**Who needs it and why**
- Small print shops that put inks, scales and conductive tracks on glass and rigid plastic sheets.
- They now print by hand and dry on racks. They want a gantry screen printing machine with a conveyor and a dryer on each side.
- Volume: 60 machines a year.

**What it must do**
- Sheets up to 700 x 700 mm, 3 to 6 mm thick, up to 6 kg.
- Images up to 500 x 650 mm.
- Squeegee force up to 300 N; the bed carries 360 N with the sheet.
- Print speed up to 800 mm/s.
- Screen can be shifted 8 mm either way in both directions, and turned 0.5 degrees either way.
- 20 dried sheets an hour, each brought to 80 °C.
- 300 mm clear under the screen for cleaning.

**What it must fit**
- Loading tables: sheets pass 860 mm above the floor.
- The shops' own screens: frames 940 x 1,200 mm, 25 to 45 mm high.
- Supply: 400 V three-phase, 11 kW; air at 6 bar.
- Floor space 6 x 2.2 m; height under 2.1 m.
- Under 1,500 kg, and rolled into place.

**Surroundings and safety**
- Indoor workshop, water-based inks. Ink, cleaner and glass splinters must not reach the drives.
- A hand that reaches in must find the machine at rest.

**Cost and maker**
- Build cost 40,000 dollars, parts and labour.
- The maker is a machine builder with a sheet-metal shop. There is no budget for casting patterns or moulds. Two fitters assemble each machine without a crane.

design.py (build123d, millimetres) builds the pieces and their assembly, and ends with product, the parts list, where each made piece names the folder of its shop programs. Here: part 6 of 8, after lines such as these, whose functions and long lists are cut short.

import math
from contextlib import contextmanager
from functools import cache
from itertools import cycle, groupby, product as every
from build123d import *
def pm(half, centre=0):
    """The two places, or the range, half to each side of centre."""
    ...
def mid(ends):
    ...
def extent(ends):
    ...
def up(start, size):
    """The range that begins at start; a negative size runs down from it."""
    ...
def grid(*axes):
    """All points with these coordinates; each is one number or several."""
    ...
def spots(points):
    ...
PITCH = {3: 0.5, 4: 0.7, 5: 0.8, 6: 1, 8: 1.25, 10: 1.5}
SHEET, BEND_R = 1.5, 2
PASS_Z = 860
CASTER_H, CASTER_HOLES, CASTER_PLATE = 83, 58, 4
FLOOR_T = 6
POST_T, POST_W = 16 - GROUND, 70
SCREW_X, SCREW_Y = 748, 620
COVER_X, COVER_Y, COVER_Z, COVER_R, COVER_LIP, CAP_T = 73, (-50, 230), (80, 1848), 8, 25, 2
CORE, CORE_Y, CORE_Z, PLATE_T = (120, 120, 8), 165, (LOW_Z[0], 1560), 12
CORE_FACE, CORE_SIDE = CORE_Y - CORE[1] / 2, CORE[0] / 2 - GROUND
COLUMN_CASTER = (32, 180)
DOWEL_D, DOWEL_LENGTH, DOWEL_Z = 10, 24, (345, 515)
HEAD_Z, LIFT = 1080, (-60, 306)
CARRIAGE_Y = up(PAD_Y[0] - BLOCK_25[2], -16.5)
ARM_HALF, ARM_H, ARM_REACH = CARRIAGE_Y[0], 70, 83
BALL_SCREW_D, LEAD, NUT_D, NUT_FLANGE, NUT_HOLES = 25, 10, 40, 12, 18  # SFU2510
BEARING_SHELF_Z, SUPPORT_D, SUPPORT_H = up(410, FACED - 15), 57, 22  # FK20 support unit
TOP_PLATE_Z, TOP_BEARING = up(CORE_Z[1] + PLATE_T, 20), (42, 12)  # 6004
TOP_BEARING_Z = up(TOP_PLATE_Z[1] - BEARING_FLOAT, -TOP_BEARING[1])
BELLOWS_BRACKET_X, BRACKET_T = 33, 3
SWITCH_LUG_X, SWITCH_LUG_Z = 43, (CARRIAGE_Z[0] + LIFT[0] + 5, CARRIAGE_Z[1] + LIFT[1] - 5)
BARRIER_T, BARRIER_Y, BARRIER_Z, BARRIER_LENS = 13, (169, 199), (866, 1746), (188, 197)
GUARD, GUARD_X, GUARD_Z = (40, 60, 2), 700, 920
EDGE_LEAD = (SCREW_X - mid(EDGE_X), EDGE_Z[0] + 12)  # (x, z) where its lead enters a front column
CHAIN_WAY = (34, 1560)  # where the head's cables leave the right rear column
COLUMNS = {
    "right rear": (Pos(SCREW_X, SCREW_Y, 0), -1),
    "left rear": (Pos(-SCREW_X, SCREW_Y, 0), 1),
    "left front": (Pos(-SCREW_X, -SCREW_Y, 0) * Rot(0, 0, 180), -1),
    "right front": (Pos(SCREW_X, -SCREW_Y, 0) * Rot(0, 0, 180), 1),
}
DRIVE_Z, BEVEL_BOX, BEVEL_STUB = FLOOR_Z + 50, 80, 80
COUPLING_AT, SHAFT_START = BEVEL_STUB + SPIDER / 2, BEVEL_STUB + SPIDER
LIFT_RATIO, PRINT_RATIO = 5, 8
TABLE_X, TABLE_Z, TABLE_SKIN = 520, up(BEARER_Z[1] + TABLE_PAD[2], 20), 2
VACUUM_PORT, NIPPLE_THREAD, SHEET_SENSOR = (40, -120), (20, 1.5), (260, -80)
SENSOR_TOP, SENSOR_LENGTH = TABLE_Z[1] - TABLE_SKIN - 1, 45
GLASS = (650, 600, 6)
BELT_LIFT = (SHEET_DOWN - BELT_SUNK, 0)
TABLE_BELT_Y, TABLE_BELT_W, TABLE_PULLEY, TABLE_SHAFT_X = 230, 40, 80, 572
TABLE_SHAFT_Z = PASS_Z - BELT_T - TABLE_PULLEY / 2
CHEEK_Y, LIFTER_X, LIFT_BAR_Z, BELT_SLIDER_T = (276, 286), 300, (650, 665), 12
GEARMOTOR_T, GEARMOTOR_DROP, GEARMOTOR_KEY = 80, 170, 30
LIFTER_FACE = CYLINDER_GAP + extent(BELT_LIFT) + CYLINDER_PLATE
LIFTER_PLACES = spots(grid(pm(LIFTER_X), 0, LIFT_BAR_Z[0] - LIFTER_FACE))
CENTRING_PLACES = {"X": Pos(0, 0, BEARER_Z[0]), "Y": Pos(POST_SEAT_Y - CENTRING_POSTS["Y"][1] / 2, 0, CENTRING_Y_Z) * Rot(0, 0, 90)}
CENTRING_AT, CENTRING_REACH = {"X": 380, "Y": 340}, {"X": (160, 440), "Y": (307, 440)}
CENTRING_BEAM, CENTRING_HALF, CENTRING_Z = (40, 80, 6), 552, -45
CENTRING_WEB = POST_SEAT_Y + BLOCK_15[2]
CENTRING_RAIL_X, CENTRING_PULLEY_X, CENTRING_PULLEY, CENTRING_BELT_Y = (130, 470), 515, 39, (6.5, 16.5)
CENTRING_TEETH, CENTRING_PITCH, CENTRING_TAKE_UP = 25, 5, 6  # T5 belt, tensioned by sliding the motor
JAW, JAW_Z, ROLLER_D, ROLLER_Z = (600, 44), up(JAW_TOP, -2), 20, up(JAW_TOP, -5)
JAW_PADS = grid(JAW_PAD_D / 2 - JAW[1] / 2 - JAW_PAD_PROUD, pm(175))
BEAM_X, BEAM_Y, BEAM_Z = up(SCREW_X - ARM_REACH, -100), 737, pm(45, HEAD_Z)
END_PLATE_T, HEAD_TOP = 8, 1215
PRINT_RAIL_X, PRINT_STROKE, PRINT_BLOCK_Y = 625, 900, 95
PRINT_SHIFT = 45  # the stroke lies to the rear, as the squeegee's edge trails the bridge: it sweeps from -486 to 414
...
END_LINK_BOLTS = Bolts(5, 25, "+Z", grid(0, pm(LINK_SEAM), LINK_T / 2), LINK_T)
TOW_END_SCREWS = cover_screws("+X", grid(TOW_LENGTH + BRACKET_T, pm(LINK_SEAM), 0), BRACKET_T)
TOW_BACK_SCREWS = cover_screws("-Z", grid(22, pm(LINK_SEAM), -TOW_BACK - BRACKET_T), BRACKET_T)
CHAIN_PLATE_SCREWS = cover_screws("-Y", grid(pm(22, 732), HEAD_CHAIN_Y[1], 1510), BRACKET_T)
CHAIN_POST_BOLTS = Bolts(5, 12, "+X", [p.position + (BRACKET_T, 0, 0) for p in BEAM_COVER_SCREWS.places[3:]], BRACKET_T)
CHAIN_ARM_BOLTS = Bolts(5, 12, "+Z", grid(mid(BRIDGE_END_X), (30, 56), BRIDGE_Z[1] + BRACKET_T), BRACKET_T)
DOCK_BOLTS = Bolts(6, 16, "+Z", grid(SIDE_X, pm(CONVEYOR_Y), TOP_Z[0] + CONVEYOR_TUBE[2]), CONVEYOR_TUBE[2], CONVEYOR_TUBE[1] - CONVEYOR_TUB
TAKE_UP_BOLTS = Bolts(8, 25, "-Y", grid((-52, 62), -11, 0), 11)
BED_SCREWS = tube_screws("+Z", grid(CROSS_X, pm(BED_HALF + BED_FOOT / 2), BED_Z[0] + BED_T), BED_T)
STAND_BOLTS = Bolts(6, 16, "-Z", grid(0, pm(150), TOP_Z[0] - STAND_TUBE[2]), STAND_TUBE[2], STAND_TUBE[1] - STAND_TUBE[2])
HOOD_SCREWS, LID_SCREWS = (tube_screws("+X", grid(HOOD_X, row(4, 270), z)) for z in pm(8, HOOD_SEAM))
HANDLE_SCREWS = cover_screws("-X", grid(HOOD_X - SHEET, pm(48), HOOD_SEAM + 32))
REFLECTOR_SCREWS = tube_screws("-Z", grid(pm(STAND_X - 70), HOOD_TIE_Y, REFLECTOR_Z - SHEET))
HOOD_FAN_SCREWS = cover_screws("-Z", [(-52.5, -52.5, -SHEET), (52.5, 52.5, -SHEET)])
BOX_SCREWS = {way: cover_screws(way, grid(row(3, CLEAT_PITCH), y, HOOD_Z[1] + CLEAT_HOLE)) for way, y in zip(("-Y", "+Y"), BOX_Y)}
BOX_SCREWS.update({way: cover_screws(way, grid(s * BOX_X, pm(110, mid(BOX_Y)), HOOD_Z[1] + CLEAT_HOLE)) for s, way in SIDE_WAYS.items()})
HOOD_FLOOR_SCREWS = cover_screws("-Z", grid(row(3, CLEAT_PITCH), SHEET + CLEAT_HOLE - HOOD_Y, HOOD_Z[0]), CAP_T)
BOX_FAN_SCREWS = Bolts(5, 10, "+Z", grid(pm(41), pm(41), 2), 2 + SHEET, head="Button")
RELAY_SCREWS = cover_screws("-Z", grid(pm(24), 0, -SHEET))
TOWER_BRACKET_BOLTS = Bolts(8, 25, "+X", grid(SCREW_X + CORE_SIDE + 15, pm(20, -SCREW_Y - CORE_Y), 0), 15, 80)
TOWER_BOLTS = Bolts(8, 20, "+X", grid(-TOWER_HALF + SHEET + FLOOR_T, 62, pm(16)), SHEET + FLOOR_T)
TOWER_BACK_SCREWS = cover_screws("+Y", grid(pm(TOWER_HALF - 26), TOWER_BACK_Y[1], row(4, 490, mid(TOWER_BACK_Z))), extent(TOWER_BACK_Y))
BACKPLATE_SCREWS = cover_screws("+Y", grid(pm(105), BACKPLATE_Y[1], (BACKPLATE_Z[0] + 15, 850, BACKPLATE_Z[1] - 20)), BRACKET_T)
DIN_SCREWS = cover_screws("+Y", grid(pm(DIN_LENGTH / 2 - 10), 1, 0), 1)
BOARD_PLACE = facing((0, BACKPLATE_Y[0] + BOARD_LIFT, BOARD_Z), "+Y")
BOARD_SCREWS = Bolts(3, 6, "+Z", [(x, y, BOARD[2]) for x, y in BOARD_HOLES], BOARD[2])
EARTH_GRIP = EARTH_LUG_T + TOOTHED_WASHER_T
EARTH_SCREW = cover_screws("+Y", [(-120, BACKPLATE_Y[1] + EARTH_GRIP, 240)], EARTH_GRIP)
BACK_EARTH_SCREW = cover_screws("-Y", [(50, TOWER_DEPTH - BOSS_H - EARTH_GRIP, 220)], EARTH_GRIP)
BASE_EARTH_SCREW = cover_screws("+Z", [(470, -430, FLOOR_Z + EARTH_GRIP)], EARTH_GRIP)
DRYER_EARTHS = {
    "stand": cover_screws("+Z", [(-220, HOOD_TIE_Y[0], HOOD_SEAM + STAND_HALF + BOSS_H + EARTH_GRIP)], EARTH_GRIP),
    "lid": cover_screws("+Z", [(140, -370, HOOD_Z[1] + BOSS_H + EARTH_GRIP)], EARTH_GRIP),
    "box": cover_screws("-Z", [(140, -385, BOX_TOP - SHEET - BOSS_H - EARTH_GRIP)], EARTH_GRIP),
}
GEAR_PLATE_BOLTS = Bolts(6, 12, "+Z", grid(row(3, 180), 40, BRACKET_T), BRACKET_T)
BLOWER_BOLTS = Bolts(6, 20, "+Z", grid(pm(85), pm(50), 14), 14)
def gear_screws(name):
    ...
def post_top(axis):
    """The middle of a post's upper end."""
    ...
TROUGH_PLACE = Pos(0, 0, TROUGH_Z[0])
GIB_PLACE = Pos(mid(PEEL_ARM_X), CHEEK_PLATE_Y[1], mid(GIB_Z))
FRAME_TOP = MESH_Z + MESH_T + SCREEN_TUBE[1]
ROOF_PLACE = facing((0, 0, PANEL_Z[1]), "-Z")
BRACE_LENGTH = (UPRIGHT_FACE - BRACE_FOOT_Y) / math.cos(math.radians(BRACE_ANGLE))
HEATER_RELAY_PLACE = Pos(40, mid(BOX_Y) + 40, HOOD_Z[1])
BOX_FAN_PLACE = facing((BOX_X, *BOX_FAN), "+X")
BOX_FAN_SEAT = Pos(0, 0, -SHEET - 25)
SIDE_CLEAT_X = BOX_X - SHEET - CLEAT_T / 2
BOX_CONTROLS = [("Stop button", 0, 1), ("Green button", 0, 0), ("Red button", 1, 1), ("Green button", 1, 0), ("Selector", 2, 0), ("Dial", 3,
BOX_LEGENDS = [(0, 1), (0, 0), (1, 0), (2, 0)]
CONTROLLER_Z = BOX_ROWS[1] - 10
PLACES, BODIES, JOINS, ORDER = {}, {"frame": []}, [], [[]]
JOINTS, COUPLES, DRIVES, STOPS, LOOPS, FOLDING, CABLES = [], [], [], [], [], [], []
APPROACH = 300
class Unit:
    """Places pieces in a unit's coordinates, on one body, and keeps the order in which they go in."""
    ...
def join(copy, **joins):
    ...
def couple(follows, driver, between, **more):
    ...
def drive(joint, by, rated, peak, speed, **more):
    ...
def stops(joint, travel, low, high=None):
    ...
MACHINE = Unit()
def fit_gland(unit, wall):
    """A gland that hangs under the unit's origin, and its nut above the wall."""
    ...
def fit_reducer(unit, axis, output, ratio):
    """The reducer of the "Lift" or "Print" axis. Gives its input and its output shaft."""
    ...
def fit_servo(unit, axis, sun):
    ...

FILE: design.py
def weld_column(column, name, side):
    core = column.put("Column core")
    column.put("Column foot", Pos(0, 0, CASTER_H + PLATE_T / 2) * Rot(0, 180 * (side < 0), 0), "-Y", weld=core)
    column.put("Core cap", weld=core)
    column.put("Rail pad", LIFT_RAIL_PLACE, "-Y", weld=core)
    column.put("Gearbox shelf", way="-Y", weld=core)
    column.put("Bearing shelf", Pos(0, 0, BEARING_SHELF_Z[1]), "-Y", weld=core)
    for screws in (INNER_COVER_SCREWS[side], OUTER_COVER_SCREWS[side]):
        for place in screws.below(SHEET):
            column.put("Cover boss", place, screws.way, weld=core)
    for place in FACE_SCREWS.below(SHEET):
        column.put("Cover pad", place, "+Y", weld=core)
    if name == "right rear":
        lugs = [column.put("Switch lug", Pos(SWITCH_LUG_X, 0, z), "-Y", weld=core) for z in SWITCH_LUG_Z]
        column.put("Cable duct", way="+X", weld=lugs)
        for z, (piece, x) in every(SWITCH_LUG_Z, (("Limit switch", ARM_HALF + 1), ("Sensor nut", SWITCH_LUG_X + FLOOR_T / 2))):
            column.put(piece, facing((x, mid(CARRIAGE_Y), z), "+X"), "+X")
    return core


def fit_caster(unit):
    unit.fit({"Caster": None, "Caster foot": None}, way="-Z")
    unit.screw(CASTER_BOLTS)


def fit_guide(unit, rail, bolts, carriage, blocks, body, buffers=()):
    """A profile rail with its blocks on, and its end buffers. Gives the blocks and the buffers."""
    riders = [unit.on(body).copy(carriage, place) for place in blocks]
    unit.step([unit.copy(rail), *riders], "+Z")
    centres = [place.position.Y for place in blocks]
    covered = [place for place in bolts.places if centres[0] - 50 < place.position.Y < centres[-1] + 50]
    shift = unit.way("-Y" if sum(centres) > 0 else "+Y", centres[-1] - centres[0] + 100)
    unit.screw(bolts, only=[place for place in bolts.places if place not in covered])
    unit.screw(bolts, ("+Z", 60), only=covered, aside=dict.fromkeys(riders, shift))
    ends = [unit.put("Buffer", place) for place in buffers]
    for place in buffers:
        unit.at(place).screw(BUFFER_BOLT)
    return riders, ends


def fit_ball_screw(column, name, spindle, carriage):
    """Both bearings are pressed on at the bench, by a sleeve on the inner ring, with the anvil under the screw's other end."""
    shelf = column.at(Pos(0, 0, BEARING_SHELF_Z[1]))
    with column.aside(f"{name} spindle", [("+Z", ARM_H + 10), ("-Y", APPROACH)]):
        screw, nut = column.step([spindle.copy("Ball screw"), carriage.copy("Ball nut")], "+Z")
        _, rings = shelf.fit({"Screw support": None, "Support bearing rings": spindle.body}, way="-Z")
        with column.aside(f"{name} top plate"):
            column.put("Top plate")
            _, inner = column.fit({"Top bearing outer": None, "Top bearing inner": spindle.body}, Pos(0, 0, TOP_BEARING_Z[0]))
            column.put("Bearing cover")
            column.screw(BEARING_COVER_SCREWS)
    join(screw, press=[rings, inner])  # light fits; the support unit's lock nut holds the screw against its shoulder
    shelf.screw(SUPPORT_BOLTS)
    column.screw(TOP_PLATE_BOLTS)
    carriage.screw(NUT_BOLTS)
    return screw, nut


def fit_column(name, coupling):
    place, side = COLUMNS[name]
    column, inward, cross = MACHINE.at(place), PAIR[side < 0], f"{name.split()[1]} lift shaft"
    spindle = column.joint(f"{name} screw", "hinge", (0, 0, BEARING_SHELF_Z[1]), "+Z")
    carriage = column.on("head").at(Pos(0, 0, HEAD_Z))
    with column.aside(f"{name} column", SIDE_WAYS[-side]):
        core = weld_column(column, name, side)
        fit_caster(column.at(Pos(side * COLUMN_CASTER[0], COLUMN_CASTER[1], 0)))
        guide = column.at(LIFT_RAIL_PLACE)
        blocks, buffers = fit_guide(guide, "Lift rail", LIFT_RAIL_BOLTS, "Lift block", LIFT_BLOCKS, "head", LIFT_BUFFERS)
        with carriage.aside(f"{name} carriage", "-Y"):
            carriage.put("Lift arm", Rot(0, 180 * (side < 0), 0))
            carriage.put("Lift plate", way="+Y")
            carriage.screw(ARM_BOLTS)
            carriage.put("Slot shutter", inward, "-Z")
            carriage.at(inward).screw(SHUTTER_SCREWS)
        for seat in LIFT_BLOCKS:
            guide.on("head").at(seat).screw(LIFT_BLOCK_BOLTS)
        gearbox, hand = Pos(0, 0, DRIVE_Z) * inward, "Corner" if "right" in name else "Reverse"
        _, pinion, stub = column.fit({f"{hand} gearbox": None, f"{hand} input": cross, f"{hand} output": spindle.body}, gearbox, "-Y")
        column.at(gearbox).screw(BEVEL_BOLTS)
        upright = spindle.put("Jaw coupling", Pos(0, 0, DRIVE_Z + COUPLING_AT), [("+Z", 110), ("-Y", 100)], clamp=stub)
        screw, nut = fit_ball_screw(column, name, spindle, carriage)
        if name == "right front":
            column.put("Status lamp", Pos(0, CORE_Y, TOP_PLATE_Z[1]))
    column.screw(COLUMN_BOLTS[side], (SIDE_WAYS[side], 40), ("+Y", 200))
    for z in DOWEL_Z:  # reamed through post and core once the rail is clocked upright
        column.put("Dowel", facing((side * (CORE_SIDE + POST_T), CORE_Y, z), SIDE_WAYS[-side]), SIDE_WAYS[side], press=core)
    join(upright, clamp=screw)
    join(coupling, clamp=pinion)
    if name == "right rear":
        couple(spindle.body, "head lift", [screw, nut], ratio=-360 / LEAD, unit=True)
        couple(cross, spindle.body, [pinion, stub], ratio=-1, unit=True)
        stops("head lift", LIFT, *map(list, zip(blocks, buffers)))
    else:
        couple(spindle.body, cross, [stub, pinion], ratio=-1 if "rear" in name else 1, unit=True)


def cover_columns():
    for name, (place, side) in COLUMNS.items():
        column = MACHINE.at(place)
        arm = f"Lift arm-{list(COLUMNS).index(name) + 1}"
        bellows = column.put("Bellows", PAIR[side < 0])
        with column.aside(f"{name} cover"):  # TIG seams, ground flush
            cover = column.put(f"{name.capitalize()} cover")
            inner = column.put("Inner cover", Pos(side * (COVER_X - SHEET / 2), 0, 0), SIDE_WAYS[side], weld=cover)
            column.put("Column cap", Pos(0, 0, COVER_Z[1] + CAP_T / 2) * Rot(0, 180 * (side < 0), 0), weld=[cover, inner])
            column.clinch(GUARD_SCREWS, cover)
            column.clinch(HATCH_SCREWS[side], cover)
            if "front" in name:
                column.put("Small grommet", facing((side * EDGE_LEAD[0], COVER_Y[0], EDGE_LEAD[1]), "-Y"), "-Y", press=cover)
            seat = column.at(Pos(side * BELLOWS_BRACKET_X, 0, 0))
            bracket = seat.put("Bellows bracket", way=[("-Z", 60), (SIDE_WAYS[side], 120)])
            seat.screw(BELLOWS_SCREWS)
            if name == "right rear":
                MACHINE.clinch(CHAIN_PLATE_SCREWS, cover)
                column.put("Grommet", facing((CHAIN_WAY[0], COVER_Y[0], CHAIN_WAY[1]), "-Y"), "-Y", press=cover)
        for screws in (INNER_COVER_SCREWS[side], OUTER_COVER_SCREWS[side], FACE_SCREWS):
            column.screw(screws)
        column.put("Light barrier", Pos(0, 0, mid(BARRIER_Z)) * Rot(0, 180 * (side < 0), 0), SIDE_WAYS[side])
        column.screw(BARRIER_BOLTS[side])
        column.put("Column hatch", Pos(-side * (COVER_X + SHEET / 2), 0, 0), SIDE_WAYS[-side])
        column.screw(HATCH_SCREWS[side])
        join(bellows, glue=[bracket, arm])
        FOLDING.append([bellows, "frame", "head"])
    for turn, name in zip(PAIR, ("right guard", "left guard")):
        with MACHINE.at(turn * Pos(GUARD_X, 0, GUARD_Z)).aside(name, "+X") as guard:
            bar = guard.put("Side guard")
            for y, way in zip(pm(SCREW_Y + COVER_Y[0] - BRACKET_T / 2), ("-Y", "+Y")):
                guard.put("Guard flange", Pos(0, y, 0), way, weld=bar)
            MACHINE.put("Safety edge", turn, glue=bar)
    for place, _ in COLUMNS.values():
        MACHINE.at(place).screw(GUARD_SCREWS)


def fit_centring(axis):
    """Two carriages on opposite runs of one belt. Gives, for each, its unit, its post and its travel."""
    unit, name, at = MACHINE.at(CENTRING_PLACES[axis]), f"centring {axis.lower()}", CENTRING_AT[axis]
    travel = [v - at for v in CENTRING_REACH[axis]]
    wheels = [unit.joint(f"{name} {wheel}", "hinge", (x, mid(CENTRING_BELT_Y), CENTRING_Z), "+Y") for wheel, x in zip(("idler", "motor"), pm(CENTRING_PULLEY_X))]
    slides = [unit.joint(joint, "slide", (x, CENTRING_WEB, CENTRING_Z), way, travel) for joint, x, way in zip((f"{name} twin", name), pm(at), ("-X", "+X"))]
    idle, driven = spots(grid(pm(CENTRING_PULLEY_X), 0, CENTRING_Z))
    with unit.aside(name, [("-Z", 39), ("-Y", 400), ("-Z", 100), ("-Y", 600)] if axis == "X" else "-X"):
        unit.put("Centring beam")
        for seat, slide, offset in zip(CENTRING_RAILS, slides, pm(at - mid(CENTRING_RAIL_X))):
            fit_guide(unit.at(seat), "Centring rail", CENTRING_RAIL_BOLTS, "Centring block", [Pos(0, offset, 0)], slide.body)
        motor = unit.step([unit.copy("Centring motor"), wheels[1].copy("Centring rotor", driven)], "+Y")
        unit.screw(STEPPER_BOLTS)
        pulley = wheels[1].put("Centring pulley", driven, "-Y", clamp=motor[1])
        _, idler = unit.fit({"Idler sleeve": None, "Centring idler": wheels[0].body}, idle, "-Y")
        unit.screw(IDLER_BOLT)
        belt = unit.put("Centring belt", Pos(0, mid(CENTRING_BELT_Y), CENTRING_Z), "wound")
    unit.screw(CENTRING_BOLTS)
    carriages, clamps = [], []
    for slide, x, run in zip(slides, pm(at), (Rot(0, 180, 0), HOME)):
        carriage = slide.at(Pos(x, 0, CENTRING_Z))
        with carriage.aside(f"{slide.body} post", [("-Y", 20), ("+Z", 300)]):
            post = carriage.put("Roller post" if axis == "X" else "Pusher post")
            clamps.append(carriage.put("Belt clamp", run, "+Y"))
            carriage.at(run).screw(BELT_CLAMP_BOLTS)
        carriage.at(POST_SEAT).screw(POST_BOLTS)
        carriages.append((carriage.at(post_top(axis)), post, travel))
    per_mm = 360 / (CENTRING_TEETH * CENTRING_PITCH)
    couple(wheels[1].body, name, [pulley, clamps[1]], belt=belt, ratio=per_mm)
    couple(slides[0].body, wheels[1].body, [clamps[0], pulley], belt=belt, ratio=1 / per_mm)
    couple(wheels[0].body, wheels[1].body, [idler, pulley], belt=belt)
    drive(name, motor, 70, 100, 100)  # the heaviest sheet slides at 30 N
    return carriages


def bearing_seats(wall_y):
    return [Rot(flip, 0, 0) * Pos(0, wall_y, 0) for flip in (180, 0)]


def fit_table_shaft(unit, name, bar):
    """Dropped into the cheeks with its pulleys and bearings on. Gives the shaft and the pulleys."""
    turning, pulleys = unit.joint(name, "hinge", (0, 0, 0), "+Y"), []
    with unit.aside(name):
        rod = turning.put(bar)
        for y, seat, way in zip(pm(TABLE_BELT_Y), bearing_seats(CHEEK_Y[0]), ("-Y", "+Y")):
            pulleys.append(turning.put("Table pulley", Pos(0, y, 0), way))
            join(rod, clamp=unit.fit({"Flange bearing": None, "Bearing insert": name}, seat, way)[1])
    for y, seat, pulley, upward in zip(pm(TABLE_BELT_Y), bearing_seats(CHEEK_Y[0]), pulleys, ("-Z", "+Z")):
        unit.at(seat).screw(BEARING_BOLTS, (upward, 100), aside={pulley: unit.at(seat).way("-Y", 100)})
        turning.at(Pos(0, y, 0)).screw(HUB_SCREW, ("+Z", 50))
    return rod, pulleys


def fit_gearmotor(unit, joint, rod, bolts=GEARMOTOR_BOLTS):
    unit.on(joint).put("Key", Pos(0, GEARMOTOR_KEY, 0), ("+Z", 20))
    motor = unit.fit({"Gearmotor": None, "Gearmotor hub": joint}, way=[("+Y", GEARMOTOR_T + 5), ("+Z", 300)])
    unit.screw(bolts)
    join(motor[1], clamp=rod)
    drive(joint, motor, 6, 9, 800 if "conveyor" in joint else 500)


def fit_belt_frame():
    lift = MACHINE.joint("belt lift", "slide", (0, 0, LIFT_BAR_Z[0]), "+Z", BELT_LIFT, moves="belt frame")
    for place in LIFTER_PLACES:
        base = MACHINE.at(place)
        cylinder = base.step([base.copy("Belt cylinder"), lift.copy("Belt cylinder slide", place * Pos(0, 0, LIFTER_FACE))], "-Y")
        base.screw(CYLINDER_BOLTS)
        lift.put("Lift bar", Pos(place.position.X, 0, 0), "-Y")
        lift.at(place * Pos(0, 0, LIFTER_FACE)).screw(LIFT_BAR_BOLTS)
    drive("belt lift", cylinder, 500, 585, 30)
    stops("belt lift", BELT_LIFT, cylinder[::-1])
    carriages = {"X": fit_centring("X")}
    for turn in PAIR:
        side = lift.at(turn)
        side.put("Belt cheek", way=[("-Z", 110), ("+Y", 700)])
        for x in pm(LIFTER_X):
            station = side.at(Pos(x, 0, 0))
            station.screw(CHEEK_BOLTS)
            station.put("Slider bracket")
            station.screw(SLIDER_BRACKET_BOLTS)
        side.put("Belt slider")
        for x in pm(LIFTER_X):
            side.at(Pos(x, 0, 0)).screw(SLIDER_BOLTS)
    carriages["Y"] = fit_centring("Y")
    tail, nose = (lift.at(Pos(x, 0, TABLE_SHAFT_Z)) for x in pm(TABLE_SHAFT_X))
    rod, drivers = fit_table_shaft(nose, "table belts", "Table drive shaft")
    _, idlers = fit_table_shaft(tail, "table idler", "Table idler shaft")
    fit_gearmotor(nose.at(Pos(0, CHEEK_Y[1], 0)), "table belts", rod)
    belts = [lift.put("Table belt", Pos(0, y, TABLE_SHAFT_Z), "wound") for y in pm(TABLE_BELT_Y)]  # led round the bearers, then welded
    for *pulleys, belt in zip(idlers, drivers, belts):
        couple("table idler", "table belts", pulleys, belt=belt)
    return carriages

def fit_table(carriages):
    with MACHINE.aside("vacuum table") as table:
        plate = table.put("Vacuum plate")
        table.put("Table skin", glue=plate)
        table.put("Vacuum nipple", Pos(*VACUUM_PORT, TABLE_Z[0]), "-Z")
        table.put("Sheet sensor", Pos(*SHEET_SENSOR, SENSOR_TOP), "-Z")
        table.put("Sensor nut", facing((*SHEET_SENSOR, TABLE_Z[0]), "-Z"), "-Z")
    wings = [MACHINE.put("Table wing", turn) for turn in PAIR[::-1]]
    MACHINE.screw(TABLE_BOLTS, ("-Z", 200), ("+X", 1400))
    for top, post, travel in carriages["X"]:
        top.joint(f"{top.body} roller", "hinge", (0, 0, 0), "+Z").put("Centring roller")
        top.put("Roller pin")
        stops(top.body, travel, [post, plate])
    for (top, post, travel), wing, turn in zip(carriages["Y"], wings, PAIR[::-1]):
        with top.at(turn).aside(f"{top.body} bar") as jaw:
            bar = jaw.put("Centring bar")
            for x, y in JAW_PADS:
                jaw.put("Centring pad", Pos(x, y, extent(JAW_Z)), glue=bar)
        top.screw(JAW_SCREWS)
        stops(top.body, travel, [post, wing])
    feed = MACHINE.on("belt frame").joint("sheet", "slide", (0, 0, PASS_Z), "+X", pm(CONVEYOR_X[1] + GLASS[0] / 2 + 10), loose=True)
    feed.put("Glass sheet", Pos(0, 0, PASS_Z))


def handed(bolts, side):
    """The pattern of the right side, or its mirror image for the left."""
    way = {"+X": "-X", "-X": "+X"}.get(bolts.way, bolts.way) if side < 0 else bolts.way
    return Bolts(bolts.d, bolts.length, way, [(side * p.position.X, p.position.Y, p.position.Z) for p in bolts.places], bolts.grip, head=bolts.head)


HEAD = MACHINE.joint("head lift", "slide", (0, 0, HEAD_Z), "+Z", LIFT, moves="head", after={"belt lift": BELT_LIFT[0]})


def fit_head():
    for side, turn in zip((1, -1), PAIR):
        beam = HEAD.at(turn)
        with beam.aside(f"side beam {side}"):
            beam.put("Side beam")
            seats = spots(grid(0, pm(PRINT_BLOCK_Y, side * (BRIDGE_Y - PRINT_SHIFT)), 0))
            blocks, buffers = fit_guide(beam.at(PRINT_RAIL_PLACES[side]), "Print rail", PRINT_RAIL_BOLTS, "Print block", seats, "bridge", PRINT_BUFFERS)
            rack = beam.at(RACK_PLACES[side])
            rack.put("Rack")
            rack.screw(RACK_BOLTS)
        beam.screw(BEAM_BOLTS)
        beam.put("Beam end plate", Pos(0, -side * (BEAM_Y + END_PLATE_T / 2), 0))
        HEAD.screw(handed(END_PLATE_BOLTS["-Y"], side))
        if side > 0:
            stops("print stroke", PRINT_TRAVEL, *map(list, zip(blocks, buffers)))
    HEAD.put("Cable cleat", way="+X")
    HEAD.screw(CLEAT_BOLTS)
    HEAD.put("Head back plate", Pos(0, BEAM_Y + END_PLATE_T / 2, 0))
    for side in (1, -1):
        HEAD.screw(handed(END_PLATE_BOLTS["+Y"], side))


def fit_knob(unit, name):
    """The star knob on a trim screw, whose collar bears at the unit's origin."""
    seat = unit.at(Pos(0, 0, extent(TRIM_LUG_Y) + 0.1))
    seat.put(name)
    seat.screw(KNOB_SCREW)


def fit_sprung_pin(unit, place):
    """A shoulder screw with its disc springs on. Gives the screw."""
    with unit.at(place).aside(f"sprung pin {len(PLACES.get('Spring pack', ())) + 1}", ("+Z", 60)) as seat:
        pin = seat.put("Shoulder screw")
        seat.put("Spring pack", Pos(0, 0, SHOULDER - SPRING_PACK[2]), ("-Z", 60))
    return pin


def fit_trim_slide(side, hand):
    """Gives the unit on the slide."""
    name, inward, centre = f"{hand} trim", SIDE_WAYS[-side], (side * mid(TRIM_BAR_X), 0, mid(TRIM_BAR_Z))
    trim = HEAD.joint(name, "slide", centre, "+Y", pm(TRIM))
    knob = HEAD.at(Pos(0, TRIM_LUG_Y[1], 0) * facing(centre, "-Y") * Rot(0, 0, 90)).joint(f"{name} knob", "hinge", (0, 0, 0), "+Z")
    with trim.aside(f"{name} bar", [(inward, 40), ("+Z", 900)]):
        bar = trim.put("Trim bar", Pos(*centre))
        screw = knob.put("Trim screw")
        trim.put("Hinge hanger", Pos(side * (TRIM_BAR_X[0] - HANGER_BOLTS.grip / 2), 0, 0), inward)
        trim.screw(handed(HANGER_BOLTS, side))
    guides = [fit_sprung_pin(HEAD, place) for place in handed(TRIM_GUIDES, side).places]
    HEAD.put("Lock lever", handed(TRIM_LOCK, side).places[0] * Rot(0, 0, 90), inward)
    HEAD.put("Trim lug", Pos(0, mid(TRIM_LUG_Y), 0) * Pos(*centre) * PAIR[side < 0], "-Y")
    HEAD.screw(handed(TRIM_LUG_BOLTS, side))
    fit_knob(knob, "Star knob")
    couple(name, knob.body, [bar, screw], ratio=PITCH[10] / 360)
    stops(name, pm(TRIM), [bar, guides[0]])
    return trim


def fit_frame_holder(half, side):
    """Gives its front rod block."""
    half.put("Frame holder")
    blocks = [half.put("Rod block", Pos(0, y, 0)) for y in pm(ROD_Y)]
    for y in pm(ROD_Y):
        half.at(Pos(0, y, 0)).screw(ROD_BLOCK_BOLTS)
    half.put("Screen stop", STOP_PLACES[side < 0], "-X")
    half.at(STOP_PLACES[side < 0]).screw(STOP_BOLTS)
    for place in spots(FRAME_CLAMPS):
        name = f"frame clamp {len(PLACES.get('Clamp cylinder', ())) + 1}"
        half.at(place).joint(name, "slide", (0, 0, 0), "+Z", (0, CLAMP_STROKE[1]))  # this frame stops it 8 short of its stroke
        cylinder = half.fit({"Clamp cylinder": None, "Clamp piston": name}, place)
        half.at(place).screw(CLAMP_BOLTS)
        drive(name, cylinder, 250, 290, 100)
        stops(name, (0, CLAMP_STROKE[1]), [cylinder[1], f"Screen side bar-{1 + (side < 0)}"], cylinder[::-1])
    return blocks[side < 0]


def fit_peel_drive(trim, arm, side, name):
    seat = trim.at(Pos(side * PEEL_X, PEEL_PIN[0], PEEL_SHELF_Z[1]) * PAIR[side < 0])
    rod = seat.joint(name, "slide", (0, 0, 0), "+Z", PEEL, moves=f"{name} rod", after={"flood blade": BLADE_TRAVEL[1]})
    with trim.aside(f"{name} drive"):
        trim.put("Peel cheek", Pos(0, mid(CHEEK_PLATE_Y), 0) * PAIR[side < 0])
        trim.put("Home switch", facing((side * PEEL_SWITCH[0], PEEL_PIN[0] - 14, PEEL_SWITCH[1]), "-Y"), "-Y")
        trim.put("Sensor nut", facing((side * PEEL_SWITCH[0], CHEEK_PLATE_Y[0], PEEL_SWITCH[1]), "-Y"), "-Y")
        if side > 0:
            for turn in (0, 180):
                trim.put("Arm gib", GIB_PLACE * Rot(0, turn, 0), "+Y")
            trim.screw(GIB_BOLTS)
        trim.put("Peel shelf", Pos(0, 0, mid(PEEL_SHELF_Z)) * Rot(0, 180 * (side < 0), 0), "+Y")
        trim.screw(handed(CHEEK_PLATE_BOLTS, side))
        actuator = seat.fit({"Peel motor": None, "Peel rod": rod.body})
        seat.screw(PEEL_MOTOR_BOLTS)
        rod.put("Shoe nut", Pos(0, 0, PEEL_SHOE_TOP - PEEL_SHELF_Z[1]), "-Z")
        rod.put("Peel shoe", way="-Z")
    trim.screw(handed(SHELF_BOLTS, side))
    arm.put("Shoulder screw", handed(SHOE_PIN, side).places[0], [(SIDE_WAYS[-side], 44), ("-Z", 60), ("-Y", 300)])
    LOOPS.append({"between": [rod.body, arm.body], "type": "slot", "at": [side * PEEL_X, *PEEL_PIN], "axis": [1, 0, 0], "along": [0, 1, 0]})
    stops(name, PEEL, actuator[::-1])
    return actuator


def fit_screen_carrier():
    """Each peel arm hangs on its own slide, and the crossbar, which steers the screen, is pinned to both."""
    tilt, swing = (math.degrees(math.asin(rise / run)) for rise, run in ((PEEL[1], HINGE[0] - PEEL_PIN[0]), (TRIM, 2 * mid(PEEL_ARM_X))))
    hands, pins = {1: "right", -1: "left"}, dict(zip(SIDE_WAYS, SKEW_PINS.places))
    trims = {side: fit_trim_slide(side, hand) for side, hand in hands.items()}
    arms = {side: trims[side].joint(f"{hand} screen tilt", "hinge", (side * mid(PEEL_ARM_X), *HINGE), "-X", (0, tilt), moves=f"{hand} peel arm") for side, hand in hands.items()}
    skew = arms[1].joint("screen skew", "hinge", pins[1].position, "+Z", pm(swing), moves="crossbar")
    holder = skew.joint("trim x", "slide", (0, -ROD_Y, ROD_Z), "+X", pm(TRIM), moves="screen holder")
    knob = skew.at(facing((ROD_BRACKET_X[1], *SIDE_TRIM), "-X") * Rot(0, 0, 90)).joint("side trim knob", "hinge", (0, 0, 0), "+Z")
    with holder.aside("screen carrier", "-Y"):
        holder.put("Holder rod", Pos(0, -ROD_Y, ROD_Z) * Rot(0, 0, 90))
        blocks, brackets = {}, {}
        for side, turn in zip(hands, PAIR):
            way, x = SIDE_WAYS[side], side * mid(ROD_BRACKET_X)
            with skew.aside(f"rod bracket {side}", way):
                brackets[side] = skew.put("Rod bracket", Pos(x, 0, 0))
                skew.put("Rod bush", facing((x, -ROD_Y, ROD_Z), way), way, press=brackets[side])
            with holder.at(turn).aside(f"frame holder {side}", "+X") as half:
                blocks[side] = fit_frame_holder(half, side)
                if side > 0:
                    nut = half.put("Side trim nut", Pos(0, SIDE_TRIM[0], 0))
                    half.put("Lock strap")
                    half.at(Pos(0, SIDE_TRIM[0], 0)).screw(SIDE_NUT_BOLTS)
                    screw = knob.put("Trim screw")
        holder.put("Holder rod", Pos(0, ROD_Y, ROD_Z) * Rot(0, 0, 90), "+X")
        for turn, y in every(PAIR, pm(ROD_Y)):
            holder.at(turn * Pos(0, y, 0)).screw(ROD_SET_SCREW)
        skew.put("Crossbar", way="-Y")
        skew.screw(CROSSBAR_BOLTS)
        for side, way in SIDE_WAYS.items():
            with arms[side].aside(f"peel arm {side}", way) as arm:
                bar = arm.put("Peel arm", Pos(side * mid(PEEL_ARM_X), 0, 0))
                arm.put("Hinge bush", facing((side * PEEL_ARM_X[1], *HINGE), way), way, press=bar)
                arm.put("Hinge bush" if side > 0 else "Slotted bush", pins[side] * Pos(0, 0, PEEL_ARM_Z[1] - CROSSBAR_Z[1]), press=bar)
            fit_sprung_pin(skew, pins[side])
        fit_knob(knob, "Side knob")
        skew.put("Strap lever", STRAP_LOCK.places[0] * Rot(0, 0, -90))
    LOOPS.append({"between": [arms[-1].body, skew.body], "type": "slot", "at": listed(pins[-1].position), "axis": [0, 0, 1], "along": [1, 0, 0]})
    couple("trim x", knob.body, [nut, screw], ratio=PITCH[10] / 360)
    stops("trim x", pm(TRIM), [blocks[1], brackets[1]], [blocks[-1], brackets[-1]])
    for side in hands:
        fit_sprung_pin(trims[side], handed(HINGE_PIN, side).places[0])
    actuator, _ = (fit_peel_drive(trims[side], arms[side], side, name) for side, name in zip(hands, ("peel", "left peel")))
    drive("peel", actuator, 800, 1000, 40)
    return holder


def fit_screen(holder):
    frame = holder.at(Pos(0, 0, FRAME_TOP - SCREEN_TUBE[1] / 2))
    x, y = ((size - SCREEN_TUBE[0]) / 2 for size in SCREEN)
    with frame.aside("screen", "+Y"):  # TIG-welded mitres
        rear = frame.put("Screen end bar", Pos(0, y, 0))
        sides = [frame.put("Screen side bar", Rot(0, 0, turn) * Pos(0, x, 0), weld=rear) for turn in (-90, 90)]
        front = frame.put("Screen end bar", HALF_TURN * Pos(0, y, 0), weld=sides)
        holder.put("Screen mesh", Pos(0, 0, MESH_Z), "-Z", glue=[rear, front, *sides])
    for turn in PAIR:  # these set the frame square between the holders before the air clamps close
        holder.at(turn).step([holder.copy("Thumb screw", turn * place) for place in REGISTER_SCREWS.places], ("+X", 25))
    for side in SIDE_WAYS:
        holder.put("Screen latch", Pos(side * LATCH_X, 0, 0), "+Y")
        for name, screw in (("Thumb screw", LATCH_SCREW), ("Stop screw", STOP_SCREW)):
            holder.put(name, handed(screw, side).places[0], "+Y")


def fit_keyed(unit, name, place, way):
    """A key and a hub on a shaft that lies along the unit's Y."""
    unit.put("Key", way=("+Z", 20))
    return unit.put(name, place, way)


def fit_blade(unit, name, angle):
    slide = unit.joint(name, "slide", (0, -BLADE_Y, BLADE_CYLINDER_Z), "+Z", BLADE_TRAVEL)
    pivot = slide.at(Pos(0, -BLADE_Y, BLADE_PIVOT_Z))
    for place in BLADE_CYLINDERS:
        face = place * Pos(0, 0, BLADE_FACE)
        cylinder = unit.step([unit.copy("Blade cylinder", place), slide.copy("Blade cylinder slide", face)], "-Y")
        unit.at(place).screw(CYLINDER_BOLTS)
        hanger = pivot.put("Blade hanger", Pos(place.position.X, 0, 0), "-Y")
        slide.at(face).screw(LIFT_BAR_BOLTS)
    pivot.put("Tie bar", way="-Y")
    pivot.screw(TIE_BAR_BOLTS)
    tilted, lean = pivot.on(f"{name} angle"), Rot(-angle, 0, 0)
    with tilted.at(lean).aside(name, "-Z") as blade:
        blade.put("Blade carrier")
        for turn in PAIR:
            blade.put("Pivot lug", turn)
            blade.at(turn).screw(LUG_BOLTS)
        for x in pm(BLADE_CLAMP_X):
            blade.put("Blade clamp", Pos(x, 0, 0), "-Y")
            blade.at(Pos(x, 0, 0)).screw(BLADE_CLAMP_BOLTS)
        if angle:
            with blade.aside("squeegee rubber", "-Z"):
                blade.put("Squeegee holder")
                blade.put("Squeegee", way="-Y")
                blade.put("Squeegee strip", way="-Y")
                blade.screw(STRIP_SCREWS)
        else:
            blade.put("Flood blade", way="-Z")
        blade.step([blade.copy("Thumb screw", Pos(x, 0, 0) * THUMB_SCREW.places[0]) for x in pm(BLADE_CLAMP_X)], "-Y")
    for turn, side in zip(PAIR[::-1], (-1, 1)):
        way = [(SIDE_WAYS[-side], 35), ("-Y", 300)]
        tilted.put("Blade pivot", turn * BLADE_PIN.places[0], way)
        lever = tilted.put("Clamp lever", lean * turn * LEVER_STUD.places[0] * Rot(0, 0, -130 * side), way)
    swing = [limit - angle for limit in BLADE_ANGLES]
    pivot.joint(tilted.body, "hinge", (0, 0, 0), "-X", swing, holds_by=[lever, hanger])
    stops(tilted.body, swing, [lever, hanger])
    drive(name, cylinder, 500, 585, 200)
    stops(name, BLADE_TRAVEL, cylinder[::-1])


def fit_bridge_bearing(unit, seat):
    _, insert = unit.fit({"Flange bearing": None, "Bearing insert": "cross shaft"}, seat, "-X")
    unit.at(seat).screw(BEARING_BOLTS)
    return insert


def fit_bridge():
    HEAD.joint("print stroke", "slide", (0, BRIDGE_Y, SHOE_Z[0]), "+Y", PRINT_TRAVEL, moves="bridge")
    bridge, along_x = BRIDGE_UNIT, Rot(0, 0, -90)
    cross = bridge.at(Pos(0, 0, CROSS_SHAFT_Z) * along_x).joint("cross shaft", "hinge", (0, 0, 0), "+Y")
    feed = bridge.at(Pos(PRINT_BELT_X, *PRINT_MOTOR) * along_x).joint("print pulley", "hinge", (0, 0, 0), "+Y")
    idler = bridge.joint("print tensioner", "hinge", (PRINT_BELT_X, *TENSIONER), "+X")
    reducer = bridge.at(PRINT_REDUCER_PLACE)
    with bridge.aside("bridge"):
        bridge.put("Bridge beam")
        bridge.put("Motor plate", way="-Y")
        bridge.screw(MOTOR_PLATE_BOLTS)
        gearing = fit_reducer(reducer, "Print", feed.body, PRINT_RATIO)
        driver = fit_keyed(feed, "Print pulley", HOME, "+Y")
        feed.screw(KEY_SCREW)
        _, tensioner = bridge.fit({"Tensioner stud": None, "Belt tensioner": idler.body}, way="+X")
        bridge.screw(TENSIONER_BOLT)
        inserts, pinions = [fit_bridge_bearing(bridge, PULLEY_BEARING)], []
        for turn, name in zip(PAIR, ("Chain end plate", "Motor end plate")):
            with bridge.at(turn).aside(name.lower(), "+X") as end:
                end.put(name)
                inserts.append(fit_bridge_bearing(end, BRIDGE_BEARING))
            end.screw(BRIDGE_BEAM_BOLTS)
        stub, hub = cross.put("Pulley shaft", way="-Y", clamp=inserts[::2]), cross.at(Pos(0, PRINT_BELT_X, 0))
        driven = fit_keyed(hub, "Print pulley", HOME, "+Y")
        hub.screw(KEY_SCREW, ("+Z", 30), ("-X", 300))
        belt = bridge.put("Print belt", way="wound")
        coupling = cross.put("Coupling", facing((0, CROSS_JOINT_X, 0), "+Y"), "+Y", clamp=stub)
        cross.put("Cross shaft", way=("+Y", 1000), clamp=[coupling, inserts[1]])
        for turn in PAIR:
            hub = cross.at(turn * Pos(0, CROSS_SHAFT_KEYS[1], 0))
            pinions.append(fit_keyed(hub, "Pinion", facing((0, RACK_X[0] - CROSS_SHAFT_KEYS[1], 0), "+Y") * Rot(0, 0, -90), "+Y"))
            hub.at(Pos(0, PINION_HUB / 2, 0)).screw(KEY_SCREW)
            bridge.at(turn).put("Bridge shoe", way="+X")
            bridge.at(turn).screw(SHOE_BOLTS)
        fit_blade(bridge, "squeegee", SQUEEGEE_ANGLE)
        fit_blade(bridge.at(HALF_TURN), "flood blade", 0)
        for x in REGULATOR_X:
            bridge.put("Blade regulator", Pos(x, 0, 0), "-Y")
            bridge.at(Pos(x, 0, 0)).screw(REGULATOR_SCREWS)
        for turn in PAIR:
            bridge.at(turn).put("Panel rail", Pos(0, -BRIDGE_HALF + PANEL_RAIL / 2, BRIDGE_Z[0] + PANEL_RAIL / 2), "-Y")
        for turn in PAIR:
            bridge.at(turn).screw(PANEL_RAIL_BOLTS)
    for turn, place in every(PAIR, PRINT_BLOCKS):
        bridge.at(turn * place).screw(PRINT_BLOCK_BOLTS)
    couple(cross.body, "print stroke", [pinions[0], "Rack-1"], ratio=-math.degrees(1 / PINION_R))
    couple(feed.body, cross.body, [driver, driven], belt=belt)
    couple(idler.body, cross.body, [tensioner, driven], belt=belt)
    with HEAD.aside("chain side cover"):
        cover = HEAD.put("Chain side cover")
        BRIDGE_CHAIN.fixed.clinch(END_LINK_BOLTS, HEAD.put("Chain trough", TROUGH_PLACE, weld=cover))
    HEAD.screw(BEAM_COVER_SCREWS, only=BEAM_COVER_SCREWS.places[:3])
    HEAD.put("Beam cover", HALF_TURN)
    HEAD.at(HALF_TURN).screw(BEAM_COVER_SCREWS)
    drive("print stroke", fit_servo(reducer, "Print", gearing[0]), 700, 1200, 940)


def cover_bridge():
    bridge = BRIDGE_UNIT
    bridge.step([bridge.copy("Roof post", place) for place in ROOF_STUDS.places], "+Z")
    with bridge.aside("bridge roof"):
        roof = bridge.put("Bridge roof", ROOF_PLACE)
        for turn in PAIR:
            bridge.at(turn).clinch(PANEL_TOP_SCREWS, roof, PANEL_T)
    bridge.screw(ROOF_SCREWS)
    for turn in PAIR:
        bridge.at(turn).put("Bridge panel", way="-Y")
        bridge.at(turn).screw(PANEL_LOW_SCREWS)
        bridge.at(turn).screw(PANEL_TOP_SCREWS)


class DragChain:
    """Links on hinges, towed by an axis."""

    def __init__(self, name, axis, fixed, towed, counts):
        self.name, self.axis, self.fixed, self.towed, (self.start, run) = name, axis, fixed, towed, counts
        self.hinges, self.links = range(1, self.start + math.ceil(BEND_HINGES) + run - 1), [self.fixed]

    def angle(self, k, travel=0):
        """Of hinge k; the bend moves half as far as the axis."""
        first = self.start - travel / (2 * LINK_PITCH)
        return TOW_ANGLE if k == self.hinges[-1] else 180 / BEND_HINGES * max(0, min(1, k - first + 1, first + BEND_HINGES - k))

    def pose(self, travel):
        """Two hinges at the towed end stay free, and take up the rise and fall of the rolling polygon."""
        return {self.links[k].body: self.angle(k, travel) - self.angle(k) for k in self.hinges if k not in self.hinges[-4::3]}

    def fit(self):
        self.fixed.put("Chain end link", way="+Z")
        self.fixed.screw(END_LINK_BOLTS)
        for k in self.hinges:
            pin = self.links[-1].at(Pos(LINK_PITCH, 0, 0) * Rot(0, -self.angle(k), 0))
            self.links.append(pin.joint(f"{self.name} link {k}", "hinge", (0, 0, 0), "-Y", up(-self.angle(k), LINK_SWING), limp=True))
            self.links[-1].put("Chain link", way="opened")  # its cheeks are sprung over the last link's pins
        self.towed.put("Chain tow bracket", way="opened")
        last = self.links[-1]
        LOOPS.append({"between": [self.towed.body, last.body], "at": last.point(LINK_PITCH, 0, 0), "axis": last.way("+Y")})

    def lane(self, u, v):
        """A cable's way through the links, u across and v toward the inside of the bend."""
        middles = [(link.body, Vector(link.point(LINK_PITCH / 2, u, v)), Vector(link.way("+X"))) for link in self.links]
        return self.fixed.via((-LINK_T / 2, u, v)) + middles + self.towed.via((TOW_LENGTH / 2, u, v))


BRIDGE_UNIT = Unit(BRIDGE, "bridge")
HEAD_CHAIN = DragChain("head chain", "head lift", Unit(HEAD_ANCHOR), Unit(HEAD_TOW, "head"), HEAD_LINKS)
BRIDGE_CHAIN = DragChain("bridge chain", "print stroke", Unit(BRIDGE_ANCHOR, "head"), Unit(BRIDGE_TOW, "bridge"), BRIDGE_LINKS)


def fit_chains():
    MACHINE.put("Chain plate", way="+X")
    MACHINE.screw(CHAIN_PLATE_SCREWS)
    HEAD_CHAIN.fit()
    post = HEAD.put("Chain post")
    HEAD.put("Chain grommet", Pos(HEAD_CHAIN_X, HEAD_CHAIN_Y[0], HEAD_CHAIN_TOP + BRACKET_T), press=post)
    HEAD.screw(CHAIN_POST_BOLTS)
    HEAD_CHAIN.towed.screw(TOW_END_SCREWS)
    BRIDGE_CHAIN.fit()
    BRIDGE_UNIT.put("Chain arm")
    BRIDGE_UNIT.screw(CHAIN_ARM_BOLTS)
    BRIDGE_CHAIN.towed.screw(TOW_BACK_SCREWS)

def with_chains(show):
    """Divides each move where a link enters or leaves a bend, and rolls the drag chains along with their axes."""
    pose, steps = {}, []
    for step in show:
        spans = {joint: (pose.get(joint, 0), goal) for joint, goal in step["move"].items()}
        chains, shares = [chain for chain in (HEAD_CHAIN, BRIDGE_CHAIN) if chain.axis in spans], {1}
        for chain in chains:
            a, b = (travel / LINK_PITCH for travel in spans[chain.axis])
            shares.update((k - a) / (b - a) for k in range(math.floor(min(a, b)) + 1, math.ceil(max(a, b))))
        for before, share in zip([0, *sorted(shares)], sorted(shares)):
            move = {joint: span[0] + share * extent(span) for joint, span in spans.items()}
            for chain in chains:
                move.update(chain.pose(move[chain.axis]))
            steps.append({"move": dict(zip(move, listed(move.values()))), "seconds": round((share - before) * step["seconds"], 4), "steady": bool(chains)})
        pose.update(step["move"])
    return steps


def fit_button(unit, name, legend=False):
    if legend:
        unit.put("Legend plate")
    unit.put(name, Pos(0, 0, LEGEND_T * legend))
    unit.put("Button nut", Pos(0, 0, -SHEET), ("-Z", 150))


def fit_conveyor_shaft(unit, name, bar, housing, insert, bolts):
    """Pushed in through the drive side. Gives the shaft and the pulleys."""
    turning, inserts = unit.joint(name, "hinge", (0, 0, 0), "+Y"), []
    for seat in bearing_seats(CONVEYOR_INSIDE):
        inserts.append(unit.fit({housing: None, insert: name}, seat)[1])
        unit.at(seat).screw(bolts)
    pulleys = [turning.put("Conveyor pulley", Pos(0, y, 0)) for y in pm(CONVEYOR_BELT_Y)]
    rod = turning.put(bar, way=("+Y", 1000), clamp=inserts)
    for y in pm(CONVEYOR_BELT_Y):
        turning.at(Pos(0, y, 0)).screw(HUB_SCREW, ("+Z", 50))
    return rod, pulleys


def fit_conveyor(hand, turn):
    unit, name, bearing_bolts, motor_bolts = MACHINE.at(turn), f"{hand} conveyor", BEARING_BOLTS.longer(25), GEARMOTOR_BOLTS.longer(80)
    with unit.aside(name, "+X"):
        sides = [unit.put("Conveyor drive side")]
        rungs = [unit.put("Conveyor cross tube", Pos(x, 0, 0), weld=sides) for x in CROSS_X]
        sides.append(unit.put("Conveyor plain side", weld=rungs))
        unit.put("Sensor lug", weld=unit.put("Conveyor end plate", weld=sides))
        unit.put("Sheet sensor", Pos(*END_SENSOR, SENSOR_TOP), "-Z")
        unit.put("Sensor nut", facing((*END_SENSOR, SENSOR_LUG_Z[0]), "-Z"), "-Z")
        tail, nose = (unit.at(Pos(x, 0, CONVEYOR_SHAFT_Z)) for x in CONVEYOR_SHAFT_X)
        motor = nose.at(Pos(0, CONVEYOR_INSIDE + CONVEYOR_TUBE[0], 0))
        motor.rivet(motor_bolts, sides[0])
        for seat, side in zip(bearing_seats(CONVEYOR_INSIDE), sides[::-1]):
            tail.at(seat).rivet(TAKE_UP_BOLTS, side)
            nose.at(seat).rivet(bearing_bolts, side)
        for y in pm(CONVEYOR_BELT_Y):
            unit.at(Pos(0, y, 0)).rivet(BED_SCREWS, [rung for rung in rungs for _ in PAIR])
        for x, rung in zip(pm(STAND_X, abs(DRYER_X[hand])), rungs[hand == "left":]):
            unit.at(Pos(x, 0, 0)).rivet(STAND_BOLTS, rung)
        rod, drivers = fit_conveyor_shaft(nose, name, "Conveyor drive shaft", "Flange bearing", "Bearing insert", bearing_bolts)
        _, idlers = fit_conveyor_shaft(tail, f"{name} idler", "Conveyor idler shaft", "Take up bearing", "Take up insert", TAKE_UP_BOLTS)
        for y in pm(CONVEYOR_BELT_Y):
            unit.put("Belt bed", Pos(0, y, 0))
            unit.at(Pos(0, y, 0)).screw(BED_SCREWS)
        fit_gearmotor(motor, name, rod, motor_bolts)
        belts = [unit.put("Conveyor belt", Pos(mid(CONVEYOR_SHAFT_X), y, CONVEYOR_SHAFT_Z), "wound") for y in pm(CONVEYOR_BELT_Y)]
    unit.screw(DOCK_BOLTS)
    for *pulleys, belt in zip(idlers, drivers, belts):
        couple(f"{name} idler", name, pulleys, belt=belt)


def weld_stand(stand):
    base = stand.at(Pos(0, mid(STAND_Y), STAND_Z))
    rear = base.put("Stand end", Pos(0, extent(STAND_Y) / 2, 0))
    sides = [base.put("Stand side", Rot(0, 0, turn) * Pos(0, STAND_X, 0), weld=rear) for turn in (90, -90)]
    front = base.put("Stand end", HALF_TURN * Pos(0, extent(STAND_Y) / 2, 0), weld=sides)
    for place, pair in zip(STAND_CASTERS, every(sides, (front, rear))):
        stand.put("Caster pad", place, "-Z", weld=list(pair))
    arms = []
    for x, side, turn in zip(pm(STAND_X), sides, PAIR[::-1]):
        upright = stand.put("Stand upright", Pos(x, STAND_Y[1], 0), weld=[side, rear])
        slope = Pos(x, BRACE_FOOT_Y, STAND_Z + STAND_HALF) * Rot(BRACE_ANGLE, 0, 0) * Pos(0, BRACE_LENGTH / 2, 0)
        stand.put("Stand brace", slope * Location(Plane.YZ), weld=[side, upright])
        stand.put("Conveyor arm", Pos(x, 0, 0), "-Y", weld=upright)
        arms.append(stand.put("Hood arm", turn, weld=upright))
    ties = [stand.put("Hood tie", Pos(0, y, 0), weld=arms) for y in HOOD_TIE_Y]
    fit_earth_stud(stand, DRYER_EARTHS["stand"], ties[0])
    stand.rivet(REFLECTOR_SCREWS, ties)
    for (arm, turn), screws in every(zip(arms, PAIR[::-1]), (HOOD_SCREWS, LID_SCREWS)):
        stand.at(turn).rivet(screws, arm)


def fit_dryer(hand):
    dryer, outward = MACHINE.at(Pos(DRYER_X[hand], 0, 0)), "+X" if hand == "right" else "-X"
    with dryer.aside(f"{hand} stand", [(outward, 30), ("+Y", 1500)]):
        weld_stand(dryer)
        for place in STAND_CASTERS:
            fit_caster(dryer.at(place))
        with dryer.aside(f"{hand} heater", [("-Z", 60), ("-Y", 1100)]):
            reflector = dryer.put("Reflector")
            for name, x, y, screws in (*(("Hood fan", 0, y, HOOD_FAN_SCREWS) for y in HOOD_FAN_Y), ("Thermal cutout", PROBE_X, 0, RELAY_SCREWS)):
                dryer.put(name, Pos(x, y, REFLECTOR_Z))
                dryer.at(Pos(x, y, REFLECTOR_Z)).screw(screws)
            for x in LAMP_X:
                dryer.put("Heater tube", facing((x, 0, LAMP_Z), "-Y"), "-Y", snap=reflector)
        dryer.screw(REFLECTOR_SCREWS)
    for x in pm(STAND_X):
        dryer.at(Pos(x, 0, 0)).screw(STAND_BOLTS)
    with dryer.aside(f"{hand} casing"):
        wall = dryer.put("Hood wall")
        for turn, end in zip(PAIR, (wall, dryer.put("Hood wall", HALF_TURN, weld=wall))):
            dryer.put("Box cleat", turn * facing((0, SHEET - HOOD_Y - HOOD_Z[1], HOOD_FLOOR_Z[1] + CLEAT_T / 2), "+Y"), weld=end)
        if hand == "left":
            dryer.put("Hood skirt", way="-Y", weld=wall)  # spot welds
    dryer.put("Front hood floor", way=[("-Z", 15), ("-Y", 155), (outward, 800), ("-Y", 600)])
    with dryer.aside(f"{hand} rear floor", [("-Z", 15), ("+Y", 300)]):
        dryer.put("Rear hood floor")
        fit_gland(dryer.at(Pos(*HOOD_WAY, HOOD_Z[0])), CAP_T)
    for turn in PAIR:
        dryer.at(turn).screw(HOOD_FLOOR_SCREWS)
    with dryer.aside(f"{hand} lid"):
        lid = dryer.put("Hood lid")
        for name, y, way in zip(("Lid front", "Lid back"), pm(HOOD_Y - SHEET / 2), ("-Y", "+Y")):
            dryer.put(name, Pos(0, y, 0), way, weld=lid)
        for y in pm(extent(BOX_Y) / 2 - SHEET - CLEAT_T / 2, mid(BOX_Y)):
            dryer.put("Box cleat", Pos(0, y, 0), weld=lid)
        for x in pm(SIDE_CLEAT_X):
            dryer.put("Side cleat", Pos(x, 0, 0), weld=lid)
        fit_earth_stud(dryer, DRYER_EARTHS["lid"], lid)
        dryer.put("Grommet", Pos(*BOX_WAY, HOOD_Z[1]), press=lid)
        dryer.put("Heater relay", HEATER_RELAY_PLACE)
        dryer.at(HEATER_RELAY_PLACE).screw(RELAY_SCREWS)
        for turn in PAIR:
            dryer.at(turn).put("Lid handle", way="+X")
            dryer.at(turn).screw(HANDLE_SCREWS)
    for turn, screws in every(PAIR, (HOOD_SCREWS, LID_SCREWS)):
        dryer.at(turn).screw(screws)
    with dryer.aside(f"{hand} control box"):
        shell = dryer.put("Box shell")
        front = dryer.put("Box front", Pos(0, BOX_Y[0] + SHEET / 2, 0), "-Y", weld=shell)
        dryer.put("Box back", Pos(0, BOX_Y[1] - SHEET / 2, 0), "+Y", weld=shell)
        fit_earth_stud(dryer, DRYER_EARTHS["box"], shell)
        for name, column, line in BOX_CONTROLS:
            fit_button(dryer.at(facing((BOX_COLUMNS[column], BOX_Y[0], BOX_ROWS[line]), "-Y")), name, (column, line) in BOX_LEGENDS)
        dryer.put("Temperature controller", facing((BOX_COLUMNS[2], BOX_Y[0], CONTROLLER_Z), "-Y"), "-Y", snap=front)
        vent = dryer.at(BOX_FAN_PLACE)
        vent.put("Box fan", BOX_FAN_SEAT, "+X")
        vent.put("Fan guard")
        vent.screw(BOX_FAN_SCREWS)
    for screws in BOX_SCREWS.values():
        dryer.screw(screws)


def fit_base_gear():
    way = [("+Z", 90), ("-Y", 700)]
    for place, plate, gear in zip(GEAR_PLATES, ("Drive plate", "Air plate"), BASE_GEAR):
        with MACHINE.at(place).aside(plate.lower(), way) as unit:
            unit.put(plate)
            for name, x, _ in gear:
                unit.put(name, Pos(x, 0, GEAR_Z), "-Y")
                unit.at(Pos(x, 0, GEAR_Z)).screw(gear_screws(name))
        unit.screw(GEAR_PLATE_BOLTS)
    MACHINE.put("Blower", BLOWER_PLACE, [("+Z", 90), ("+Y", 800)])
    MACHINE.at(BLOWER_PLACE).screw(BLOWER_BOLTS, ("+Z", 250), ("+Y", 800))
    fit_earth(MACHINE, BASE_EARTH_SCREW)


def fit_earth(unit, screw):
    way = (screw.way, 20)
    unit.put("Toothed washer", screw.below(EARTH_LUG_T)[0], way)
    unit.put("Earth lug", screw.places[0], way)
    unit.screw(screw)


def fit_earth_stud(unit, screw, metal):
    """The boss is welded on before the metal is coated."""
    unit.put("Cover boss", screw.below(EARTH_GRIP)[0], screw.way, weld=metal)
    fit_earth(unit, screw)


def fit_tower():
    tower = MACHINE.at(TOWER)
    for z in TOWER_BRACKET_Z:
        MACHINE.put("Tower bracket", Pos(0, 0, z), "+X")
        MACHINE.at(Pos(0, 0, z)).screw(TOWER_BRACKET_BOLTS)
    with tower.aside("tower", "+X"):
        shell = tower.put("Tower shell")
        tower.clinch(TOWER_BACK_SCREWS, shell)
        tower.put("Tower spine", weld=shell)  # plug welds
        for place in BACKPLATE_SCREWS.below(BRACKET_T):
            tower.put("Cover boss", place, "+Y", weld=shell)  # stud welds
        tower.put("Tower cap", Pos(0, 0, TOWER_Z[1]), weld=shell)
        tower.put("Tower floor", Pos(0, 0, TOWER_Z[0] - CAP_T), "-Z", weld=shell)
        tower.put("Isolator plate", way="+Y", weld=shell)
        for way in TOWER_WAYS:
            fit_gland(tower.at(Pos(*way, TOWER_Z[0] - CAP_T)), CAP_T)
        switch = tower.at(facing((ISOLATOR_X, TOWER_BACK_Y[1], ISOLATOR_Z), "+Y"))
        switch.put("Isolator handle")
        switch.put("Isolator", Pos(0, 0, -extent(TOWER_BACK_Y)), [("-Z", 20), ("+Y", 150), ("+Z", 150)])
        with tower.aside("backplate", "+Y"):
            plate = tower.put("Backplate")
            board = tower.at(BOARD_PLACE)
            join(plate, press=board.step([board.copy("Board standoff", Pos(x, y, -BOARD_LIFT)) for x, y in BOARD_HOLES], "-Z"))
            board.put("Output board")
            board.screw(BOARD_SCREWS)
            fit_earth(tower, EARTH_SCREW)
            seats, rails = [tower.at(Pos(0, BACKPLATE_Y[1], z)) for z in DIN_Z], []
            for seat in seats:
                rails.append(seat.put("Din rail", way="+Y"))
                seat.screw(DIN_SCREWS)
        tower.screw(BACKPLATE_SCREWS)
        bezel, *_ = tower.fit({"Touchscreen": None, "Display": None, "Display gasket": None}, facing((0, 0, TOUCH_Z), "-Y"), "-Y")
        join(bezel, snap=shell)
        for name, x in TOWER_BUTTONS.items():
            fit_button(tower.at(facing((x, 0, TOWER_BUTTON_Z), "-Y")), name)
    for z in TOWER_BRACKET_Z:
        tower.at(Pos(0, 0, z)).screw(TOWER_BOLTS)
    for name, rail, x, _ in TOWER_GEAR:
        seats[rail].put(name, Pos(x, 0, 0), ("+Y", 130), snap=rails[rail])
    with tower.aside("tower back", "+Y"):
        fit_earth_stud(tower, BACK_EARTH_SCREW, tower.put("Tower back"))
    tower.screw(TOWER_BACK_SCREWS)


# ---------------------------------------------------------------- cables and hoses
POWER, MOTOR, SIGNAL, EARTH, AIR = "black rubber", "#1a1a1c rubber", "#55585c rubber", "#9ab52a rubber", "#2a2d33 plastic"
HEATER_LEAD = "#e8e2d8 fabric"  # nickel wire in glass-fibre braid
# Lanes in the drag chains: diameter, place across and through the chain. The cables lie outside in the bends; they are continuous-flex PUR cables for bends of 7.5 diameters
LANES = {
    "servo": (7, -7.5, -3), "encoder": (7, 0.5, -3), "reed switches": (5, 7.5, -3), "right peel": (5, 13.5, -3), "left peel": (5, -14, -3),
    "squeegee down": (4, -7.5, 3.5), "flood down": (4, -2.5, 3.5), "squeegee up": (4, 2.5, 3.5), "flood up": (4, 7.5, 3.5), "clamp": (4, 12.5, 3.5), "release": (4, -12.5, 3.5),
}
TOWER_UNIT = Unit(TOWER)


def rounded(corners, d):
    """A cable's way through corners (body, point, bend radius); with no radius given, it bends at four diameters."""
    spans = [b[1] - a[1] for a, b in zip(corners, corners[1:])]
    runs = [span.normalized() for span in spans]
    cuts = [0, *((r or 4 * d) * math.tan(math.radians(a.get_angle(b)) / 2) for (_, _, r), a, b in zip(corners[1:], runs, runs[1:])), 0]
    room = [min(1, span.length / (a + b + 1e-6)) for span, a, b in zip(spans, cuts, cuts[1:])]
    cuts = [cut * min(room[max(k - 1, 0):k + 1]) for k, cut in enumerate(cuts)]
    through = []
    for (body, start, r), (next_body, end, _), last, run, before, after in zip(corners, corners[1:], [None, *runs], runs, cuts, cuts[1:]):
        if r:
            crown = start + (run - last).normalized() * before * math.tan(math.radians(run.get_angle(last)) / 4)
            through.append([body, listed(crown), listed((run + last).normalized())])
        through.append([body, listed(start + run * before), listed(run)])
        if (end - start).length - before - after > 1:
            through.append([next_body, listed(end - run * after), listed(run)])
    return through


def cable(d, finish, points):
    """points: corners, and in the drag chains (body, point, direction)."""
    through = []
    for guided, part in groupby(points, lambda p: isinstance(p[2], Vector)):
        through += [[body, listed(p), listed(way)] for body, p, way in part] if guided else rounded(list(part), d)
    CABLES.append({"d": d, "finish": finish, "through": through})


def terminal(name, side, shift=0, copy=0):
    """(x, z) on the upper (1) or lower (-1) face of the tower's switchgear."""
    _, rail, x, size = [gear for gear in TOWER_GEAR if gear[0] == name][copy]
    return (x + shift, DIN_Z[rail] + side * size[1] / 2)


def tower_run(y, start, *turns):
    """Square corners in one plane of the tower; turns are a z, an x, a z and so on."""
    (x, z), corners = start, [start]
    for k, value in enumerate(turns):
        x, z = (value, z) if k % 2 else (x, value)
        corners.append((x, z))
    return TOWER_UNIT.via(*((x, y, z) for x, z in corners))


def lug_tail(screw):
    return (screw.places[0] * Pos(16, 0, 0)).position
